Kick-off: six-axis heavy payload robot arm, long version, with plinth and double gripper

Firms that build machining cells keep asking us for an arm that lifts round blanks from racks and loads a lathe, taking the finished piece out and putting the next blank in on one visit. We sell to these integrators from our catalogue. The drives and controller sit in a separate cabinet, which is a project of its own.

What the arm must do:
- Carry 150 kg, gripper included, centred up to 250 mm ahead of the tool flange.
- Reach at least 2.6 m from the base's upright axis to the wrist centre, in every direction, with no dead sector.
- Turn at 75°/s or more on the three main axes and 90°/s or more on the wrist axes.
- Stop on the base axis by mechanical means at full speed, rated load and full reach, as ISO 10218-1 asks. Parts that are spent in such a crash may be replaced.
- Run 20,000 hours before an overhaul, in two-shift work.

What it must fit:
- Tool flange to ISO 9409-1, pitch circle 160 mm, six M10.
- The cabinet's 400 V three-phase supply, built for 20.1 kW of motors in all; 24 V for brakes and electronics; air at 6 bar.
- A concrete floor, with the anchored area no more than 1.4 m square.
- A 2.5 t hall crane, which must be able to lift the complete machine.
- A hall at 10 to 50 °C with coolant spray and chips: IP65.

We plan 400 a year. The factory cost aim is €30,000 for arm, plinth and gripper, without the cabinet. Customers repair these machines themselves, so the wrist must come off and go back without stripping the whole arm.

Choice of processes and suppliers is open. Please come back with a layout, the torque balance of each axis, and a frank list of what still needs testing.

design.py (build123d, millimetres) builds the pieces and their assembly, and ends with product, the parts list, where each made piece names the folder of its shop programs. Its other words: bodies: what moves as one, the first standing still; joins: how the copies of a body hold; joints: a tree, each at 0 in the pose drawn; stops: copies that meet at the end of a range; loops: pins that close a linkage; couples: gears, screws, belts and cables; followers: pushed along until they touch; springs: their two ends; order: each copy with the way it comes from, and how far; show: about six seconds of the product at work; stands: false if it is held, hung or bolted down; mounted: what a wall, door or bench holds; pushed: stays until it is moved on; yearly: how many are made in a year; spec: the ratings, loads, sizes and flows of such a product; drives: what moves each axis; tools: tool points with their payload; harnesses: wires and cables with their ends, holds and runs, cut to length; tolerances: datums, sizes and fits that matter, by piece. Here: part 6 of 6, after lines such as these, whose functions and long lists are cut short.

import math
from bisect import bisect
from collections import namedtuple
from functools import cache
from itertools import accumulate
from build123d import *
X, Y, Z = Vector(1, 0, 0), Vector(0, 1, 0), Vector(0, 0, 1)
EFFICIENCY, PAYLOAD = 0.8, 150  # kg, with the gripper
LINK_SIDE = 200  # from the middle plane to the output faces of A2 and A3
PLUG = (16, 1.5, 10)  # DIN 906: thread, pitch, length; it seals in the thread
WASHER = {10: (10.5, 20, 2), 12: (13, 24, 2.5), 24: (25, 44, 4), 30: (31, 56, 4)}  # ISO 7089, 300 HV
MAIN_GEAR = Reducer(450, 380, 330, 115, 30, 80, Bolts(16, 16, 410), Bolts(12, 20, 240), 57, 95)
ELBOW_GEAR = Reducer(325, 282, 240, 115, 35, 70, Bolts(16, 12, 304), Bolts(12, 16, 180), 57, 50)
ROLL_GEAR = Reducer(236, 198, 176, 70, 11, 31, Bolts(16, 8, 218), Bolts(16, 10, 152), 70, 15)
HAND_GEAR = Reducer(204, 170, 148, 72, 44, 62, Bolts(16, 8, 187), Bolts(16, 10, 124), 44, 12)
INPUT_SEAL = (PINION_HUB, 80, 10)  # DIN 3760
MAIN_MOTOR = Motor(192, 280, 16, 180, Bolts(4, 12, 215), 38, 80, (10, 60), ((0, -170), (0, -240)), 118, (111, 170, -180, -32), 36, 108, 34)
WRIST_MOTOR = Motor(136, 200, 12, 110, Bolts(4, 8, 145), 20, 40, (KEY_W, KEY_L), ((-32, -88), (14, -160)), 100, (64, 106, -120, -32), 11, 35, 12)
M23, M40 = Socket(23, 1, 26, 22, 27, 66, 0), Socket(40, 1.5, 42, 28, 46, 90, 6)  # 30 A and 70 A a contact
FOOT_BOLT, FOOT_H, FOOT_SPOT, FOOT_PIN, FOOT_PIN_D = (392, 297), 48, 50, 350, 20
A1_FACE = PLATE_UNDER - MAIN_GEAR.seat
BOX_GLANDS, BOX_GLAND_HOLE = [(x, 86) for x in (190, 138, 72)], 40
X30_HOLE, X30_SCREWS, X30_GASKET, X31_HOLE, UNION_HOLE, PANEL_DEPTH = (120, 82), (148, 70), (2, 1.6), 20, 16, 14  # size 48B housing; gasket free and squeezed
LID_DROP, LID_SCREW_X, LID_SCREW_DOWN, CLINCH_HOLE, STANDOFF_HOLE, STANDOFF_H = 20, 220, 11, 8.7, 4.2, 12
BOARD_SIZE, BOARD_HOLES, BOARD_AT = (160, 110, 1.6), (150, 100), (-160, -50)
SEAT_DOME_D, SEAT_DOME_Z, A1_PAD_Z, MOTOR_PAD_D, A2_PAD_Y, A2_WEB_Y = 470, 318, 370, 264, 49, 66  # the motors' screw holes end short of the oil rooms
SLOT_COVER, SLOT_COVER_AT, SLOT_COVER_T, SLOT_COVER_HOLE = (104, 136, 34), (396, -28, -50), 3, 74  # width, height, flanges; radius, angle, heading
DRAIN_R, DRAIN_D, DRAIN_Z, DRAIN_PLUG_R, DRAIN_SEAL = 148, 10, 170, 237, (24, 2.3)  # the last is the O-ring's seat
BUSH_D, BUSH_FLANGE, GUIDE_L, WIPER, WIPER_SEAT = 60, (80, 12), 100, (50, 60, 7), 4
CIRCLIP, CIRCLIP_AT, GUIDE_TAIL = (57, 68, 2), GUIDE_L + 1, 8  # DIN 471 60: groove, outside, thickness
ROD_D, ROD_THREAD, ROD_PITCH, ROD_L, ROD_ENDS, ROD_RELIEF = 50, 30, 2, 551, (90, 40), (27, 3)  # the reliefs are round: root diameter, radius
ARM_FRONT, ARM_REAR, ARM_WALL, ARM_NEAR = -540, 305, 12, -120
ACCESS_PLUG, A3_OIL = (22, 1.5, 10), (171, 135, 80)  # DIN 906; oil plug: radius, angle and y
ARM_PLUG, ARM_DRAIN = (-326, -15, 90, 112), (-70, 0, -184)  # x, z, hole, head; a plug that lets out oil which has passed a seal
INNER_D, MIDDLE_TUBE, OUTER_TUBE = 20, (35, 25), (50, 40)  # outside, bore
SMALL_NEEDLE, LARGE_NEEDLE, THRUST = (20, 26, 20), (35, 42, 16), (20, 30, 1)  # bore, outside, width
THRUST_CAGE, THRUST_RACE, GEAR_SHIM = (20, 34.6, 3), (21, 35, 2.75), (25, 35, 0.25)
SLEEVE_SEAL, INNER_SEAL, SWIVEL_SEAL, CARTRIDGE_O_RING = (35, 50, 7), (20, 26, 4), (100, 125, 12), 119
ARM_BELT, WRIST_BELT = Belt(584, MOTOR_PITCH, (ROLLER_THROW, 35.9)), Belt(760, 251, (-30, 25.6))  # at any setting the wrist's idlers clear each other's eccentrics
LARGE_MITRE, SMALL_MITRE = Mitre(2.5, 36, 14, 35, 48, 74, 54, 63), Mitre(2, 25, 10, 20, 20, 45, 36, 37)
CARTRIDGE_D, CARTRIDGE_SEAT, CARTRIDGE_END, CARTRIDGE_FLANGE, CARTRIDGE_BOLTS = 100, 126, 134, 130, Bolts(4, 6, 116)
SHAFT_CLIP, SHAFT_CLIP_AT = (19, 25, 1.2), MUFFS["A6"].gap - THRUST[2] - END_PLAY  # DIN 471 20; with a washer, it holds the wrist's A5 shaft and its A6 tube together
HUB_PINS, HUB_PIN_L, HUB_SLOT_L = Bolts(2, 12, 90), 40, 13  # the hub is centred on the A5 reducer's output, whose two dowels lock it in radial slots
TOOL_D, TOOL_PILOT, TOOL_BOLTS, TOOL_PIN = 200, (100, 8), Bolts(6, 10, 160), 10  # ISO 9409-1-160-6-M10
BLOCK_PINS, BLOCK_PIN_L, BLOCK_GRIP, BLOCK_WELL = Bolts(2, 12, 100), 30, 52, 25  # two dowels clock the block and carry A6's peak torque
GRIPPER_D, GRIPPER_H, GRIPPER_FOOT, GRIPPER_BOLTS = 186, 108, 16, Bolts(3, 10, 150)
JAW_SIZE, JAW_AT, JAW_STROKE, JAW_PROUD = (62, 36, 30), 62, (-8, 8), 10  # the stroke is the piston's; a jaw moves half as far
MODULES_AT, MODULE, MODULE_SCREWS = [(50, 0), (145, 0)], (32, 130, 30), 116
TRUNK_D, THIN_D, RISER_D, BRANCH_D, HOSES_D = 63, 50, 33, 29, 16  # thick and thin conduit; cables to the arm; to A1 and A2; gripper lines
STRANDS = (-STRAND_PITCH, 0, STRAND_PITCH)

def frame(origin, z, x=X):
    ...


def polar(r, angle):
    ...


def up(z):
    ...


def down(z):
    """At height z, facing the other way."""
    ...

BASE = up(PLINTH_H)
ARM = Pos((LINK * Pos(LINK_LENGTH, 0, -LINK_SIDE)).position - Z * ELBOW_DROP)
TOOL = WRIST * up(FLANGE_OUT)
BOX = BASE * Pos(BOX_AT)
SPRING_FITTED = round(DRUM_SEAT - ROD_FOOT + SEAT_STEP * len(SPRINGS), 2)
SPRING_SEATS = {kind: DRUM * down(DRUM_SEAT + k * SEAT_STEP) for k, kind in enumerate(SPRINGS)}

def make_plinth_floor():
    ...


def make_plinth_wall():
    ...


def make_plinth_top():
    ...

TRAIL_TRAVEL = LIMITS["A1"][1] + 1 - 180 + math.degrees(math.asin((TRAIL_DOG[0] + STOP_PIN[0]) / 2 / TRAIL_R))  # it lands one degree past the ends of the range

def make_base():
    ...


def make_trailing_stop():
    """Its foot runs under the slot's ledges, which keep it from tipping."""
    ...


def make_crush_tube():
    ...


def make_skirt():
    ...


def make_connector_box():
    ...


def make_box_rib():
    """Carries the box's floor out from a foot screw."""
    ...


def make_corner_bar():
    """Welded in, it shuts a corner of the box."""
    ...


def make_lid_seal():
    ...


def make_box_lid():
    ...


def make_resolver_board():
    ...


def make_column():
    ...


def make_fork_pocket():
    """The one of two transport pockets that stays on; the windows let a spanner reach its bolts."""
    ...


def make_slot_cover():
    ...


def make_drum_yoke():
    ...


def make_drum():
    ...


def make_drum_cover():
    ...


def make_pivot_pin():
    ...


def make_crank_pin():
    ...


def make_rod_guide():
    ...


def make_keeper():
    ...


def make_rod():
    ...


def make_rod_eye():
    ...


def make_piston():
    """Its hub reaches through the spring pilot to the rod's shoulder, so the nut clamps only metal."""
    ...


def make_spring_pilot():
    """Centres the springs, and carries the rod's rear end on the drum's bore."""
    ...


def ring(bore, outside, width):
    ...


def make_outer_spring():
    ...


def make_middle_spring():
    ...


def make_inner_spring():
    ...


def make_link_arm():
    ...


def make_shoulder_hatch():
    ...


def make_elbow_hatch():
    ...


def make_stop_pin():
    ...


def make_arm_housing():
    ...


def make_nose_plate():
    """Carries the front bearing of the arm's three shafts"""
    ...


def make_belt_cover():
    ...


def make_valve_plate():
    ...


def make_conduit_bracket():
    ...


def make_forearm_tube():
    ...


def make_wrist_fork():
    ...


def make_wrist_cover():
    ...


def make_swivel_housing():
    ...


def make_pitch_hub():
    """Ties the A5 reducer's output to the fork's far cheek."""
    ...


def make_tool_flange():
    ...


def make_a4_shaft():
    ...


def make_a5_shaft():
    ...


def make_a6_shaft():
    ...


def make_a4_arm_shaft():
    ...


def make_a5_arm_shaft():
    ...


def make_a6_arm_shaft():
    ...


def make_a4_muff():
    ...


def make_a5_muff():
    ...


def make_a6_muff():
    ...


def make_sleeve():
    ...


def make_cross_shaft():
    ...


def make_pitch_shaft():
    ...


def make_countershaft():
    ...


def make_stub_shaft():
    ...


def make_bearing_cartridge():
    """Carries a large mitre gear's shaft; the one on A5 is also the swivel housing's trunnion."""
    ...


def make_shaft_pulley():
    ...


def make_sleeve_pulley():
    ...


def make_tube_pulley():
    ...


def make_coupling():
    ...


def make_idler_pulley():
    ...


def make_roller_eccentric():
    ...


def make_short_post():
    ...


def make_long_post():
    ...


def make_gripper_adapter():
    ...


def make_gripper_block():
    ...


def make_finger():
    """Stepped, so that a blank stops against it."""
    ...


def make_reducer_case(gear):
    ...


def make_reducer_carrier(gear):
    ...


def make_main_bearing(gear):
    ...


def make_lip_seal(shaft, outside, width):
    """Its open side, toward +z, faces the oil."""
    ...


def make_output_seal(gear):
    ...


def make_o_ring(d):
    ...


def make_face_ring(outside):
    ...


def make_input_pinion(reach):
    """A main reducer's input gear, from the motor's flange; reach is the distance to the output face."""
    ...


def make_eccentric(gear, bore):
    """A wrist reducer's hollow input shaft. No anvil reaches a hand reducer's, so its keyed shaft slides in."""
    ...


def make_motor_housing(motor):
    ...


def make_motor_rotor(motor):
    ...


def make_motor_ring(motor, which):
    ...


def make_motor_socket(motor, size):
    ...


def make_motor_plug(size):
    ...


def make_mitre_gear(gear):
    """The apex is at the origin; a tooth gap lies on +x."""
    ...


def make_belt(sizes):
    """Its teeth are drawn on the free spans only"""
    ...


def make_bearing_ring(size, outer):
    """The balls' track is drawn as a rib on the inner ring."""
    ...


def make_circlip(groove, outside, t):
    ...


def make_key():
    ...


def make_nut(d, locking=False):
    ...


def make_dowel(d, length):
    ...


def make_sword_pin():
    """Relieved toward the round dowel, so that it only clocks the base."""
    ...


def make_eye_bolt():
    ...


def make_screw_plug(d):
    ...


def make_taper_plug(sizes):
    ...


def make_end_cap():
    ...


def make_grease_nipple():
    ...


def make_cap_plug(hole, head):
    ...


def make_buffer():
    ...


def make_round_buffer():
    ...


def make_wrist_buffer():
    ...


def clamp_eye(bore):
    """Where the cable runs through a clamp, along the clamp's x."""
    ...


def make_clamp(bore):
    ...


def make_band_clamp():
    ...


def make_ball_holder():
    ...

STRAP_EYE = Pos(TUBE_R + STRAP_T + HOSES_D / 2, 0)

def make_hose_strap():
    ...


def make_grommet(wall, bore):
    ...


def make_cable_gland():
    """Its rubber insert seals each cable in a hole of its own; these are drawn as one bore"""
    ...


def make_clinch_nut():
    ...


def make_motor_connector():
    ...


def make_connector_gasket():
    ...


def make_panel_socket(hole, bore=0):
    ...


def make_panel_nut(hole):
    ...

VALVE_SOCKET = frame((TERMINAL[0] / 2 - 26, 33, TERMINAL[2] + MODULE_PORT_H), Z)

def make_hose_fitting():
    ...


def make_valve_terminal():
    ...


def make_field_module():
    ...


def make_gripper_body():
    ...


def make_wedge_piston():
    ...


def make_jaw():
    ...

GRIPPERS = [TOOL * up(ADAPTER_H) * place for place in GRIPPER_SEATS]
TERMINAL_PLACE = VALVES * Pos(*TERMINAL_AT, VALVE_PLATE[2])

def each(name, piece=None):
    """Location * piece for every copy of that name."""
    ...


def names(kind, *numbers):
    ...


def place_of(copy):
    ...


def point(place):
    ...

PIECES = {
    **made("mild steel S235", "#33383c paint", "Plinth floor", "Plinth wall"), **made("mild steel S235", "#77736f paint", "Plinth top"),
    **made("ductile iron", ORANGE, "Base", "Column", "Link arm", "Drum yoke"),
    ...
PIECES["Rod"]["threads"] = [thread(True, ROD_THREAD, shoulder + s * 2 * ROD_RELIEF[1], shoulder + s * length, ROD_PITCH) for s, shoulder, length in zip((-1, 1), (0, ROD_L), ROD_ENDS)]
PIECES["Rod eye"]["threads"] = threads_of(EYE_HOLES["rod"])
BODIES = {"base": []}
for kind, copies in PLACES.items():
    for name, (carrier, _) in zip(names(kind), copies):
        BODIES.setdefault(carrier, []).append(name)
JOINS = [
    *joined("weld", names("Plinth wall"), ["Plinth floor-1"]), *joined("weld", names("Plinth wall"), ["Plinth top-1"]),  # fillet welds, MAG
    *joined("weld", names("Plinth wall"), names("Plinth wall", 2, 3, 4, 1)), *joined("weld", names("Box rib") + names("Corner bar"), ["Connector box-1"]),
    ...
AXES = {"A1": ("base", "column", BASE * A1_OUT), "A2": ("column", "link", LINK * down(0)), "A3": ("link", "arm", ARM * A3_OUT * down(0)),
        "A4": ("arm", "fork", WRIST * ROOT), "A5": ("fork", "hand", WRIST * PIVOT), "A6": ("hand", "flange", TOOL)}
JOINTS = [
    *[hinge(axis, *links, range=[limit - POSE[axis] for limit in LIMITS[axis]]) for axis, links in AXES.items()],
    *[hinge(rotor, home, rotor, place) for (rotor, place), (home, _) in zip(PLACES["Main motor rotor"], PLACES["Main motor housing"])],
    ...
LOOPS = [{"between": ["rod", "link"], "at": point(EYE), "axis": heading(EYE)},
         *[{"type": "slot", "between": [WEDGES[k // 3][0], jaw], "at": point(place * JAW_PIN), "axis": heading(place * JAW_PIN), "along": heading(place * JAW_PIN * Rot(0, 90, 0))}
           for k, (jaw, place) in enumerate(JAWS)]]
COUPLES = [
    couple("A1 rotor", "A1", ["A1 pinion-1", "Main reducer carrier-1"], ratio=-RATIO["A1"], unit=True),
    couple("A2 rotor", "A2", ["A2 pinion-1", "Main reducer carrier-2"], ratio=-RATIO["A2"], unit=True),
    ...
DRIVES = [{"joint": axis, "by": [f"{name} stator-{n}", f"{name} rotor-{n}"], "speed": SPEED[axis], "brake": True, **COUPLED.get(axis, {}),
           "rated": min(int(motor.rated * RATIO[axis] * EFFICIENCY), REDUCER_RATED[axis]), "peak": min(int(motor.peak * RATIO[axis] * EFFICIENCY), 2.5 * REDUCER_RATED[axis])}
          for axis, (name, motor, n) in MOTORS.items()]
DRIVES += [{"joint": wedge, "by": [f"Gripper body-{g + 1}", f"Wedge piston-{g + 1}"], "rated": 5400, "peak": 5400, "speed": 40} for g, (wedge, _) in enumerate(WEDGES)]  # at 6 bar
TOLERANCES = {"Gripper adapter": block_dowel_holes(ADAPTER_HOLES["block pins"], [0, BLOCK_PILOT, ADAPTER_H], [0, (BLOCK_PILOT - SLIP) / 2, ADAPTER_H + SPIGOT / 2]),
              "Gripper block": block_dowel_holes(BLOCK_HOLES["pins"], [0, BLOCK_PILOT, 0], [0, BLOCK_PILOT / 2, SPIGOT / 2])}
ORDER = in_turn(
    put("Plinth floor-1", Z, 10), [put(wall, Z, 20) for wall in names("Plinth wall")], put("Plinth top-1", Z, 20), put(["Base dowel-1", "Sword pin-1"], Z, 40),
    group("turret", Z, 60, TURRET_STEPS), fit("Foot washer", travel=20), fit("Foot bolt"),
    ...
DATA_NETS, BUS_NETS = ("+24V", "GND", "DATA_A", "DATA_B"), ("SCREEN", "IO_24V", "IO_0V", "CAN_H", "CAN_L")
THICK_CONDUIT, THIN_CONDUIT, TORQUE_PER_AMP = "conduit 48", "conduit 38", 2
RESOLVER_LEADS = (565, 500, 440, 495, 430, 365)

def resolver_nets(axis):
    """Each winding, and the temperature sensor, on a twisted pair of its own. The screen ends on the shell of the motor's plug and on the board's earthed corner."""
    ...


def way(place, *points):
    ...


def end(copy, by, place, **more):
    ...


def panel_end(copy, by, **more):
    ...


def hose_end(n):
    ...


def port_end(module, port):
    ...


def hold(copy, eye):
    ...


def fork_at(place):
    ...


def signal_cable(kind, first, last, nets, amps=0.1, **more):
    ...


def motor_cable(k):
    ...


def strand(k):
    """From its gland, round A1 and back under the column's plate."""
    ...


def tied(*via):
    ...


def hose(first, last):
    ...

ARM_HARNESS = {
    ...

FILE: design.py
    "runs": [*[tied(f"motors {k}", 295, f"gland {k}") for k in range(3)], ["air in", 325, "gland 1"], ["bus in", 315, "gland 2"],
             *[[f"J{k + 1}", length, *way(BOX, (BOARD_AT[0] + 22 * k - 20, 10, 110), (0, 10, 120)), f"gland {k % 3}"] for k, length in enumerate(RESOLVER_LEADS)],
             *[strand(k) for k in range(len(STRANDS))],
             tied("slot", 250, *way(BASE, (322, -70, 330), (322, -145, 355)), "cover"), ["cover", 137, "cuff"],
             tied("slot", 405, *way(BASE, (320, -25, 360), (255, -50, 402), (185, -125, 375)), "tub"),
             ["tub", 415, *way(BASE, (30, -205, 385), (15, -215, 475), (90, -180, 540)), "A1 power"],
             ["tub", 465, *way(BASE, (30, -215, 400), (30, -220, 530), (100, -160, 610)), "A1 resolver"],
             ["tub", 585, *way(BASE, (-40, -190, 360), (-180, -140, 430), (-230, -120, 540)), "A2 power"],
             ["tub", 570, *way(BASE, (-40, -205, 365), (-170, -175, 440), (-228, -175, 540)), "A2 resolver"],
             {"via": ["cuff", 570, *way(BASE, (432, -405, 338), (330, -470, 332), (190, -415, 332)), "column near",
                      850, *way(BASE, (-150, -345, 325), (-300, -220, 320), (-370, -20, 322)), "column far",
                      1020, *way(BASE, (-400, 360, 380), (-500, 460, 560), (-490, 450, 750), (-370, 415, 890)), "link",
                      1760, *way(ARM, (-400, 470, -320), (-235, 515, -195), (-130, 530, -10), (-125, 510, 240), (-235, 385, 390), (-345, 200, 300)), "ball"], "cover": THICK_CONDUIT},
             {"via": ["ball", 388, *way(ARM, (-325, -70, 175), (-255, -150, 130)), "arm front",
                      378, *way(ARM, (-60, -160, 172), (40, -160, 186), (122, -160, 158)), "arm rear"], "cover": THIN_CONDUIT},
             ["arm rear", 440, *way(ARM, (175, -165, -50), (150, -215, -140), (120, -280, -110)), "A3 power"],
             ["arm rear", 470, *way(ARM, (172, -175, -40), (150, -250, -140), (120, -345, -100)), "A3 resolver"],
             ["arm rear", 560, *way(ARM, (195, -190, 0), (235, -240, 40), (215, -180, 120)), "A4 power"],
             ["arm rear", 375, *way(ARM, (215, -150, 20), (262, -135, 70), (290, -115, 160)), "A4 resolver"],
             ["arm rear", 225, "A5 power"], ["arm rear", 275, *way(ARM, (230, -130, 15)), "A5 resolver"],
             ["arm rear", 380, *way(ARM, (190, -140, -110)), "A6 power"], ["arm rear", 390, *way(ARM, (215, -130, -90)), "A6 resolver"],
             ["arm rear", 565, *way(ARM, (175, -195, 35), (165, -230, 110), (100, -200, 240), (20, -100, 262)), "air"],
             ["arm rear", 690, *way(ARM, (220, -185, 25), (280, -190, 120), (270, -130, 300), (200, -60, 410)), "bus"]],
    "cables": [*[motor_cable(k) for k in range(6)], hose("air in", "air"), signal_cable("5x0.34 screened robot cable", "bus in", "bus", BUS_NETS, 1),
               *[signal_cable("8x0.25 twisted pair screened robot cable", f"J{k}", f"A{k} resolver", resolver_nets(f"A{k}"), d=6.8) for k in range(1, 7)]]}
GRIPPER_LINES = [f"{g} {job}" for g in ("left", "right") for job in ("open", "shut")]
WRIST_LOOP = [(-1040, -170, -90), (-1280, -150, -330), (-1520, -60, -290), (-1650, 0, -80), (-1650, 10, 120)]
NECK_TURN = [(125, 170, 20), (90, 120, 34), (84, 60, 38), (84, 0, 46)]  # radius, angle and height round the adapter; A6 unwinds this turn or adds another
TOOL_HARNESS = {
    "name": "Gripper lines",
    "ends": {**{f"{line} valve": hose_end(k + 1) for k, line in enumerate(GRIPPER_LINES)}, **{line: hose_end(k + 6) for k, line in enumerate(GRIPPER_LINES)},
             **{f"input {g + 1}": port_end(g + 1, 0) for g in range(2)},
             **{f"switch {g + 1}": end(f"Gripper body-{g + 1}", "lead", place * frame((GRIPPER_D / 2 - 5, 0, 45), X, Y)) for g, place in enumerate(GRIPPERS)}},
    "holds": {"fan": fork_at(ARM * frame((-285, -165, 90), (-0.3, 0, -0.95), Y)), "hand": hold("Hose clamp-1", clamp_eye(HOSES_D)),
              "forearm": hold("Hose strap-1", STRAP_EYE)},
    "runs": [*[[f"{line} valve", 250 + 20 * k, *way(ARM, (-245, -90, 225)), "fan"] for k, line in enumerate(GRIPPER_LINES)],
             *[[f"input {g + 1}", 555 + 70 * g, *way(ARM, (x - 70, -110, 385), (-150, -190, 270)), "fan"] for g, (x, _) in enumerate(MODULES_AT)],
             tied("fan", 690, *way(ARM, (-395, -160, -30), (-550, -155, 0), (-740, -115, 80)), "forearm"),
             tied("forearm", 2350, *way(ARM, *WRIST_LOOP), *way(TOOL, *[(*polar(r, a), z) for r, a, z in NECK_TURN]), "hand"),
             *[["hand", length, *way(TOOL, (-20, -110, 62), (-90, -85, 66)), name] for name, length in zip((*GRIPPER_LINES[:2], "switch 1"), (230, 310, 280))],
             *[["hand", length, *way(TOOL, (0, -112, 66), (30, -150, 84), (95, -125, 78), (120, -75, 68)), name] for name, length in zip((*GRIPPER_LINES[2:], "switch 2"), (400, 340, 380))]],
    "cables": [*[hose(f"{line} valve", line) for line in GRIPPER_LINES],
               *[signal_cable("4x0.14 robot cable", f"input {g}", f"switch {g}", ("IO_24V", f"OPEN_{g}", "IO_0V", f"SHUT_{g}")) for g in (1, 2)]]}


def patch_lead(name, first, last, kind, nets, *points, **more):
    return {"name": name, "ends": {"a": first, "b": last}, "runs": [["a", *points, "b"]], "cables": [signal_cable(kind, "a", "b", nets, 0.5)], **more}


EARTH_LEAD = {
    "name": "Earth lead", "after": "Motor plug-9",
    "ends": {"housing": end("Motor connector-1", "screw", place_of("Motor connector-1") * Pos(54, 0) * down(-PANEL_DEPTH)),
             "bolt": end("Earth bolt-1", "ring M8", place_of("Earth bolt-1") * Rot(0, 90, 0), row=[-1, 0, 0])},
    "runs": [["housing", 115, "bolt"]], "wires": [["PE", "housing.1", "bolt.1", "6 mm2 green-yellow"]]}
HARNESSES = [
    ARM_HARNESS, TOOL_HARNESS, EARTH_LEAD,
    patch_lead("Data lead", panel_end("Data socket-1", "solder", pitch=3), {"board": "Resolver board-1", "ref": "J7"}, "4x0.25 twisted pair screened cable", DATA_NETS, 215, after="Motor plug-9"),
    patch_lead("Module link", port_end(2, 3), port_end(1, 3), "5x0.34 screened cable", BUS_NETS, 325, *way(ARM, (150, 10, 440), (70, 10, 450))),
    patch_lead("Valve link", port_end(1, 2), end("Valve terminal-1", "M12 5", TERMINAL_PLACE * VALVE_SOCKET), "grey 5x0.34 screened cable", BUS_NETS, 230, *way(ARM, (-35, 0, 400)))]

if __name__ == "__main__":
    assembly = Compound(children=[
        *each("Plinth floor", make_plinth_floor()),  # Plinth floor
        *each("Plinth wall", make_plinth_wall()),  # Plinth wall
        *each("Plinth top", make_plinth_top()),  # Plinth top
        *each("Base", make_base()),  # Base
        *each("Skirt", make_skirt()),  # Skirt
        *each("Connector box", make_connector_box()),  # Connector box
        *each("Box rib", make_box_rib()),  # Box rib
        *each("Corner bar", make_corner_bar()),  # Corner bar
        *each("Box lid", make_box_lid()),  # Box lid
        *each("Resolver board", make_resolver_board()),  # Resolver board
        *each("Column", make_column()),  # Column
        *each("Fork pocket", make_fork_pocket()),  # Fork pocket
        *each("Slot cover", make_slot_cover()),  # Slot cover
        *each("Drum yoke", make_drum_yoke()),  # Drum yoke
        *each("Drum", make_drum()),  # Drum
        *each("Drum cover", make_drum_cover()),  # Drum cover
        *each("Rod guide", make_rod_guide()),  # Rod guide
        *each("Pivot pin", make_pivot_pin()),  # Pivot pin
        *each("Crank pin", make_crank_pin()),  # Crank pin
        *each("Keeper", make_keeper()),  # Keeper
        *each("Rod", make_rod()),  # Rod
        *each("Rod eye", make_rod_eye()),  # Rod eye
        *each("Piston", make_piston()),  # Piston
        *each("Spring pilot", make_spring_pilot()),  # Spring pilot
        *each("Outer spring", make_outer_spring()),  # Outer spring
        *each("Middle spring", make_middle_spring()),  # Middle spring
        *each("Inner spring", make_inner_spring()),  # Inner spring
        *each("Link arm", make_link_arm()),  # Link arm
        *each("Shoulder hatch", make_shoulder_hatch()),  # Shoulder hatch
        *each("Elbow hatch", make_elbow_hatch()),  # Elbow hatch
        *each("Stop pin", make_stop_pin()),  # Stop pin
        *each("Trailing stop", make_trailing_stop()),  # Trailing stop
        *each("Crush tube", make_crush_tube()),  # Crush tube
        *each("Arm housing", make_arm_housing()),  # Arm housing
        *each("Forearm tube", make_forearm_tube()),  # Forearm tube
        *each("Belt cover", make_belt_cover()),  # Belt cover
        *each("Valve plate", make_valve_plate()),  # Valve plate
        *each("Conduit bracket", make_conduit_bracket()),  # Conduit bracket
        *each("A4 shaft", make_a4_shaft()),  # A4 shaft
        *each("A5 shaft", make_a5_shaft()),  # A5 shaft
        *each("A6 shaft", make_a6_shaft()),  # A6 shaft
        *each("A4 arm shaft", make_a4_arm_shaft()),  # A4 arm shaft
        *each("A5 arm shaft", make_a5_arm_shaft()),  # A5 arm shaft
        *each("A6 arm shaft", make_a6_arm_shaft()),  # A6 arm shaft
        *each("A4 muff", make_a4_muff()),  # A4 muff
        *each("A5 muff", make_a5_muff()),  # A5 muff
        *each("A6 muff", make_a6_muff()),  # A6 muff
        *each("Nose plate", make_nose_plate()),  # Nose plate
        *each("Countershaft", make_countershaft()),  # Countershaft
        *each("Sleeve", make_sleeve()),  # Sleeve
        *each("Cross shaft", make_cross_shaft()),  # Cross shaft
        *each("Pitch shaft", make_pitch_shaft()),  # Pitch shaft
        *each("Stub shaft", make_stub_shaft()),  # Stub shaft
        *each("Coupling", make_coupling()),  # Coupling
        *each("Roller eccentric", make_roller_eccentric()),  # Roller eccentric
        *each("Short post", make_short_post()),  # Short post
        *each("Long post", make_long_post()),  # Long post
        *each("Shaft pulley", make_shaft_pulley()),  # Shaft pulley
        *each("Sleeve pulley", make_sleeve_pulley()),  # Sleeve pulley
        *each("Tube pulley", make_tube_pulley()),  # Tube pulley
        *each("Idler pulley", make_idler_pulley()),  # Idler pulley
        *each("Bearing cartridge", make_bearing_cartridge()),  # Bearing cartridge
        *each("Wrist fork", make_wrist_fork()),  # Wrist fork
        *each("Wrist cover", make_wrist_cover()),  # Wrist cover
        *each("Pitch hub", make_pitch_hub()),  # Pitch hub
        *each("Swivel housing", make_swivel_housing()),  # Swivel housing
        *each("Tool flange", make_tool_flange()),  # Tool flange
        *each("Gripper adapter", make_gripper_adapter()),  # Gripper adapter
        *each("Gripper block", make_gripper_block()),  # Gripper block
        *each("Finger", make_finger()),  # Finger
        *each("Main reducer case", make_reducer_case(MAIN_GEAR)),  # Main reducer case
        *each("Main reducer carrier", make_reducer_carrier(MAIN_GEAR)),  # Main reducer carrier
        *each("Main reducer bearing", make_main_bearing(MAIN_GEAR)),  # Main reducer bearing
        *each("Main reducer seal", make_output_seal(MAIN_GEAR)),  # Main reducer seal
        *each("Main reducer O ring", make_o_ring(MAIN_GEAR.pilot)),  # Main reducer O ring
        *each("Elbow reducer case", make_reducer_case(ELBOW_GEAR)),  # Elbow reducer case
        *each("Elbow reducer carrier", make_reducer_carrier(ELBOW_GEAR)),  # Elbow reducer carrier
        *each("Elbow reducer bearing", make_main_bearing(ELBOW_GEAR)),  # Elbow reducer bearing
        *each("Elbow reducer seal", make_output_seal(ELBOW_GEAR)),  # Elbow reducer seal
        *each("Elbow reducer O ring", make_o_ring(ELBOW_GEAR.pilot)),  # Elbow reducer O ring
        *each("Roll reducer case", make_reducer_case(ROLL_GEAR)),  # Roll reducer case
        *each("Roll reducer carrier", make_reducer_carrier(ROLL_GEAR)),  # Roll reducer carrier
        *each("Roll reducer bearing", make_main_bearing(ROLL_GEAR)),  # Roll reducer bearing
        *each("Roll reducer seal", make_output_seal(ROLL_GEAR)),  # Roll reducer seal
        *each("Roll reducer O ring", make_o_ring(ROLL_GEAR.pilot)),  # Roll reducer O ring
        *each("Hand reducer case", make_reducer_case(HAND_GEAR)),  # Hand reducer case
        *each("Hand reducer carrier", make_reducer_carrier(HAND_GEAR)),  # Hand reducer carrier
        *each("Hand reducer bearing", make_main_bearing(HAND_GEAR)),  # Hand reducer bearing
        *each("Hand reducer seal", make_output_seal(HAND_GEAR)),  # Hand reducer seal
        *each("Hand reducer O ring", make_o_ring(HAND_GEAR.pilot)),  # Hand reducer O ring
        *each("A1 pinion", make_input_pinion(A1_PAD_Z - A1_FACE)),  # A1 pinion
        *each("A2 pinion", make_input_pinion(LINK_SIDE - A2_PAD_Y)),  # A2 pinion
        *each("A3 pinion", make_input_pinion(LINK_SIDE - ARM_NEAR)),  # A3 pinion
        *each("Input seal", make_lip_seal(*INPUT_SEAL)),  # Input seal
        *each("Sleeve seal", make_lip_seal(*SLEEVE_SEAL)),  # Sleeve seal
        *each("Inner seal", make_lip_seal(*INNER_SEAL)),  # Inner seal
        *each("Swivel seal", make_lip_seal(*SWIVEL_SEAL)),  # Swivel seal
        *each("Cartridge O ring", make_o_ring(CARTRIDGE_D)),  # Cartridge O ring
        *each("Drain O ring", make_face_ring(DRAIN_SEAL[0])),  # Drain O ring
        *each("Roll eccentric", make_eccentric(ROLL_GEAR, OUTER_TUBE[0])),  # Roll eccentric
        *each("Hand eccentric", make_eccentric(HAND_GEAR, INNER_D)),  # Hand eccentric
        *each("Main motor housing", make_motor_housing(MAIN_MOTOR)),  # Main motor housing
        *each("Main motor rotor", make_motor_rotor(MAIN_MOTOR)),  # Main motor rotor
        *each("Main motor socket", make_motor_socket(MAIN_MOTOR, M23)),  # Main motor socket
        *each("Main motor power socket", make_motor_socket(MAIN_MOTOR, M40)),  # Main motor power socket
        *each("Main motor stator", make_motor_ring(MAIN_MOTOR, "stator")),  # Main motor stator
        *each("Main motor brake", make_motor_ring(MAIN_MOTOR, "brake")),  # Main motor brake
        *each("Main motor resolver", make_motor_ring(MAIN_MOTOR, "resolver")),  # Main motor resolver
        *each("Wrist motor housing", make_motor_housing(WRIST_MOTOR)),  # Wrist motor housing
        *each("Wrist motor rotor", make_motor_rotor(WRIST_MOTOR)),  # Wrist motor rotor
        *each("Wrist motor socket", make_motor_socket(WRIST_MOTOR, M23)),  # Wrist motor socket
        *each("Wrist motor stator", make_motor_ring(WRIST_MOTOR, "stator")),  # Wrist motor stator
        *each("Wrist motor brake", make_motor_ring(WRIST_MOTOR, "brake")),  # Wrist motor brake
        *each("Wrist motor resolver", make_motor_ring(WRIST_MOTOR, "resolver")),  # Wrist motor resolver
        *each("Motor plug", make_motor_plug(M23)),  # Motor plug
        *each("Power plug", make_motor_plug(M40)),  # Power plug
        *each("Large mitre gear", make_mitre_gear(LARGE_MITRE)),  # Large mitre gear
        *each("Small mitre gear", make_mitre_gear(SMALL_MITRE)),  # Small mitre gear
        *each("Arm belt", make_belt(ARM_BELT)),  # Arm belt
        *each("Wrist belt", make_belt(WRIST_BELT)),  # Wrist belt
        *each("Key", make_key()),  # Key
        *each("Gear bearing outer", make_bearing_ring("6007", True)),  # Gear bearing outer
        *each("Gear bearing inner", make_bearing_ring("6007", False)),  # Gear bearing inner
        *each("Cartridge bearing outer", make_bearing_ring("6307", True)),  # Cartridge bearing outer
        *each("Cartridge bearing inner", make_bearing_ring("6307", False)),  # Cartridge bearing inner
        *each("Counter bearing outer", make_bearing_ring("6004", True)),  # Counter bearing outer
        *each("Counter bearing inner", make_bearing_ring("6004", False)),  # Counter bearing inner
        *each("Tube bearing outer", make_bearing_ring("61910", True)),  # Tube bearing outer
        *each("Tube bearing inner", make_bearing_ring("61910", False)),  # Tube bearing inner
        *each("Shaft bearing outer", make_bearing_ring("6704", True)),  # Shaft bearing outer
        *each("Shaft bearing inner", make_bearing_ring("6704", False)),  # Shaft bearing inner
        *each("Swivel bearing outer", make_bearing_ring("61820", True)),  # Swivel bearing outer
        *each("Swivel bearing inner", make_bearing_ring("61820", False)),  # Swivel bearing inner
        *each("Roller bearing outer", make_bearing_ring("63005", True)),  # Roller bearing outer
        *each("Roller bearing inner", make_bearing_ring("63005", False)),  # Roller bearing inner
        *each("Pivot bearing outer", make_bearing_ring("BS2-2208", True)),  # Pivot bearing outer
        *each("Pivot bearing inner", make_bearing_ring("BS2-2208", False)),  # Pivot bearing inner
        *each("Rod wiper", make_lip_seal(*WIPER)),  # Rod wiper
        *each("Small needle bearing", ring(*SMALL_NEEDLE)),  # Small needle bearing
        *each("Large needle bearing", ring(*LARGE_NEEDLE)),  # Large needle bearing
        *each("Circlip", make_circlip(*CIRCLIP)),  # Circlip
        *each("Shaft circlip", make_circlip(*SHAFT_CLIP)),  # Shaft circlip
        *each("Thrust washer", ring(*THRUST)),  # Thrust washer
        *each("Thrust bearing inner", ring(*THRUST_CAGE)),  # Thrust bearing inner
        *each("Thrust bearing outer", ring(*THRUST_RACE)),  # Thrust bearing outer
        *each("Gear shim", ring(*GEAR_SHIM)),  # Gear shim
        *each("Base dowel", make_dowel(FOOT_PIN_D, 50)),  # Base dowel
        *each("Tool dowel", make_dowel(TOOL_PIN, 20)),  # Tool dowel
        *each("Sword pin", make_sword_pin()),  # Sword pin
        *each("Block dowel", make_dowel(BLOCK_PINS.d, BLOCK_PIN_L)),  # Block dowel
        *each("Hub dowel", make_dowel(HUB_PINS.d, HUB_PIN_L)),  # Hub dowel
        *each("Flange washer", ring(*WASHER[10])),  # Flange washer
        *each("Block washer", ring(*WASHER[12])),  # Block washer
        *each("Foot washer", ring(*WASHER[24])),  # Foot washer
        *each("Yoke dowel", make_dowel(FOOT_PIN_D, 40)),  # Yoke dowel
        *each("Piston nut", make_nut(ROD_THREAD, True)),  # Piston nut
        *each("Piston washer", ring(*WASHER[ROD_THREAD])),  # Piston washer
        *each("Holder nut", make_nut(8, True)),  # Holder nut
        *each("Earth nut", make_nut(8)),  # Earth nut
        *each("Lid seal", make_lid_seal()),  # Lid seal
        *each("Eye bolt", make_eye_bolt()),  # Eye bolt
        *each("Oil plug", make_taper_plug(PLUG)),  # Oil plug
        *each("Access plug", make_taper_plug(ACCESS_PLUG)),  # Access plug
        *each("Grease nipple", make_grease_nipple()),  # Grease nipple
        *each("Thread cap", make_screw_plug(20)),  # Thread cap
        *each("Plate plug", make_screw_plug(20)),  # Plate plug
        *each("Arm plug", make_cap_plug(*ARM_PLUG[2:])),  # Arm plug
        *each("Fork plug", make_end_cap()),  # Fork plug
        *each("Block plug", make_cap_plug(BLOCK_WELL, BLOCK_WELL + 5)),  # Block plug
        *each("Buffer", make_buffer()),  # Buffer
        *each("Round buffer", make_round_buffer()),  # Round buffer
        *each("Wrist buffer", make_wrist_buffer()),  # Wrist buffer
        *each("Conduit clamp", make_clamp(TRUNK_D)),  # Conduit clamp
        *each("Arm clamp", make_clamp(THIN_D)),  # Arm clamp
        *each("Hose strap", make_hose_strap()),  # Hose strap
        *each("Bundle clamp", make_band_clamp()),  # Bundle clamp
        *each("Branch clamp", make_clamp(BRANCH_D)),  # Branch clamp
        *each("Hose clamp", make_clamp(HOSES_D)),  # Hose clamp
        *each("Ball holder", make_ball_holder()),  # Ball holder
        *each("Cable gland", make_cable_gland()),  # Cable gland
        *each("Gland nut", make_panel_nut(BOX_GLAND_HOLE)),  # Gland nut
        *each("Connector gasket", make_connector_gasket()),  # Connector gasket
        *each("Cover grommet", make_grommet(SLOT_COVER_T, RISER_D)),  # Cover grommet
        *each("Clinch nut", make_clinch_nut()),  # Clinch nut
        *each("Standoff", ring(3, STANDOFF_HOLE, STANDOFF_H)),  # Standoff
        *each("Motor connector", make_motor_connector()),  # Motor connector
        *each("Data socket", make_panel_socket(X31_HOLE)),  # Data socket
        *each("Bus socket", make_panel_socket(UNION_HOLE)),  # Bus socket
        *each("Air union", make_panel_socket(UNION_HOLE, 4)),  # Air union
        *each("Large panel nut", make_panel_nut(X31_HOLE)),  # Large panel nut
        *each("Small panel nut", make_panel_nut(UNION_HOLE)),  # Small panel nut
        *each("Valve terminal", make_valve_terminal()),  # Valve terminal
        *each("Field module", make_field_module()),  # Field module
        *each("Gripper body", make_gripper_body()),  # Gripper body
        *each("Wedge piston", make_wedge_piston()),  # Wedge piston
        *each("Jaw", make_jaw()),  # Jaw
        *each("Hose fitting", make_hose_fitting()),  # Hose fitting
        *each("Foot bolt"),  # Foot bolt
        *each("Main case screw"),  # Main case screw
        *each("Main carrier screw"),  # Main carrier screw
        *each("Elbow case screw"),  # Elbow case screw
        *each("Elbow carrier screw"),  # Elbow carrier screw
        *each("Roll case screw"),  # Roll case screw
        *each("Roll carrier screw"),  # Roll carrier screw
        *each("Hand case screw"),  # Hand case screw
        *each("Pitch carrier screw"),  # Pitch carrier screw
        *each("Hub screw"),  # Hub screw
        *each("Flange screw"),  # Flange screw
        *each("Main motor screw"),  # Main motor screw
        *each("Wrist motor screw"),  # Wrist motor screw
        *each("Tube screw"),  # Tube screw
        *each("Cartridge screw"),  # Cartridge screw
        *each("Wrist cover screw"),  # Wrist cover screw
        *each("Yoke screw"),  # Yoke screw
        *each("Pocket bolt"),  # Pocket bolt
        *each("Drum cover screw"),  # Drum cover screw
        *each("Keeper screw"),  # Keeper screw
        *each("Pilot screw"),  # Pilot screw
        *each("Buffer screw"),  # Buffer screw
        *each("Wrist buffer screw, thread lock"),  # Wrist buffer screw, thread lock
        *each("Crush tube screw"),  # Crush tube screw
        *each("Hatch screw"),  # Hatch screw
        *each("Skirt screw"),  # Skirt screw
        *each("Bracket screw"),  # Bracket screw
        *each("Short roller bolt"),  # Short roller bolt
        *each("Long roller bolt"),  # Long roller bolt
        *each("Earth bolt"),  # Earth bolt
        *each("Box screw"),  # Box screw
        *each("Sheet screw"),  # Sheet screw
        *each("Clamp screw"),  # Clamp screw
        *each("Holder screw"),  # Holder screw
        *each("Valve screw"),  # Valve screw
        *each("Connector screw"),  # Connector screw
        *each("Adapter screw"),  # Adapter screw
        *each("Block screw"),  # Block screw
        *each("Gripper screw"),  # Gripper screw
        *each("Finger screw"),  # Finger screw
        *each("Board screw"),  # Board screw
        *each("Set screw"),  # Set screw
    ])

product = {
    "name": "Six-axis heavy payload robot arm with double gripper",
    "yearly": 400,
    "pieces": PIECES,
    "bodies": BODIES,
    "joins": JOINS,
    "joints": JOINTS,
    "loops": LOOPS,
    "followers": [{"joint": "trailing stop", "between": ["Trailing stop-1", "Stop pin-5"], "pushed": True}],
    "stops": [{"joint": "trailing stop", "at": at, "between": ["Trailing stop-1", copy]} for at, copy in zip((-TRAIL_TRAVEL, TRAIL_TRAVEL), names("Round buffer"))],
    "couples": COUPLES,
    "springs": [{"copy": f"{kind}-1", "from": ["drum", point(place)], "to": ["rod", point(place * up(SPRING_FITTED))]} for kind, place in SPRING_SEATS.items()],
    "drives": DRIVES,
    "tools": [{"on": "Tool flange-1", "at": point(TOOL), "payload_kg": PAYLOAD}],
    "harnesses": HARNESSES,
    "tolerances": TOLERANCES,
    "order": ORDER,
    "show": [{"move": {"A1": -90, "A2": 65, "A3": -45, "A5": 130}, "seconds": 1.6},
             {"move": {"A2": 80, "A3": -60, "A6": 90}, "seconds": 0.8},
             {"move": {"gripper 1": JAW_STROKE[0]}, "seconds": 0.4},
             {"move": {"A1": 30, "A2": 45, "A3": -55, "A4": 80, "A5": 50, "A6": -90}, "seconds": 1.8},
             {"move": {"gripper 1": 0}, "seconds": 0.4},
             {"move": {axis: 0 for axis in AXES}, "seconds": 1.4}],
    "stands": False,
    "mounted": ["Plinth floor-1"],
    "spec": {"grams": (1285 + 490 + 35) * 1000,
             "volts": 400, "watts": 20100, "ip": 65,
             "loads": [{"on": "Tool flange-1", "newtons": round(9.81 * PAYLOAD), "way": [0, 0, -1]}],
             "mates": [["Tool flange-1", f"PCD {TOOL_BOLTS.circle}"]]},
}
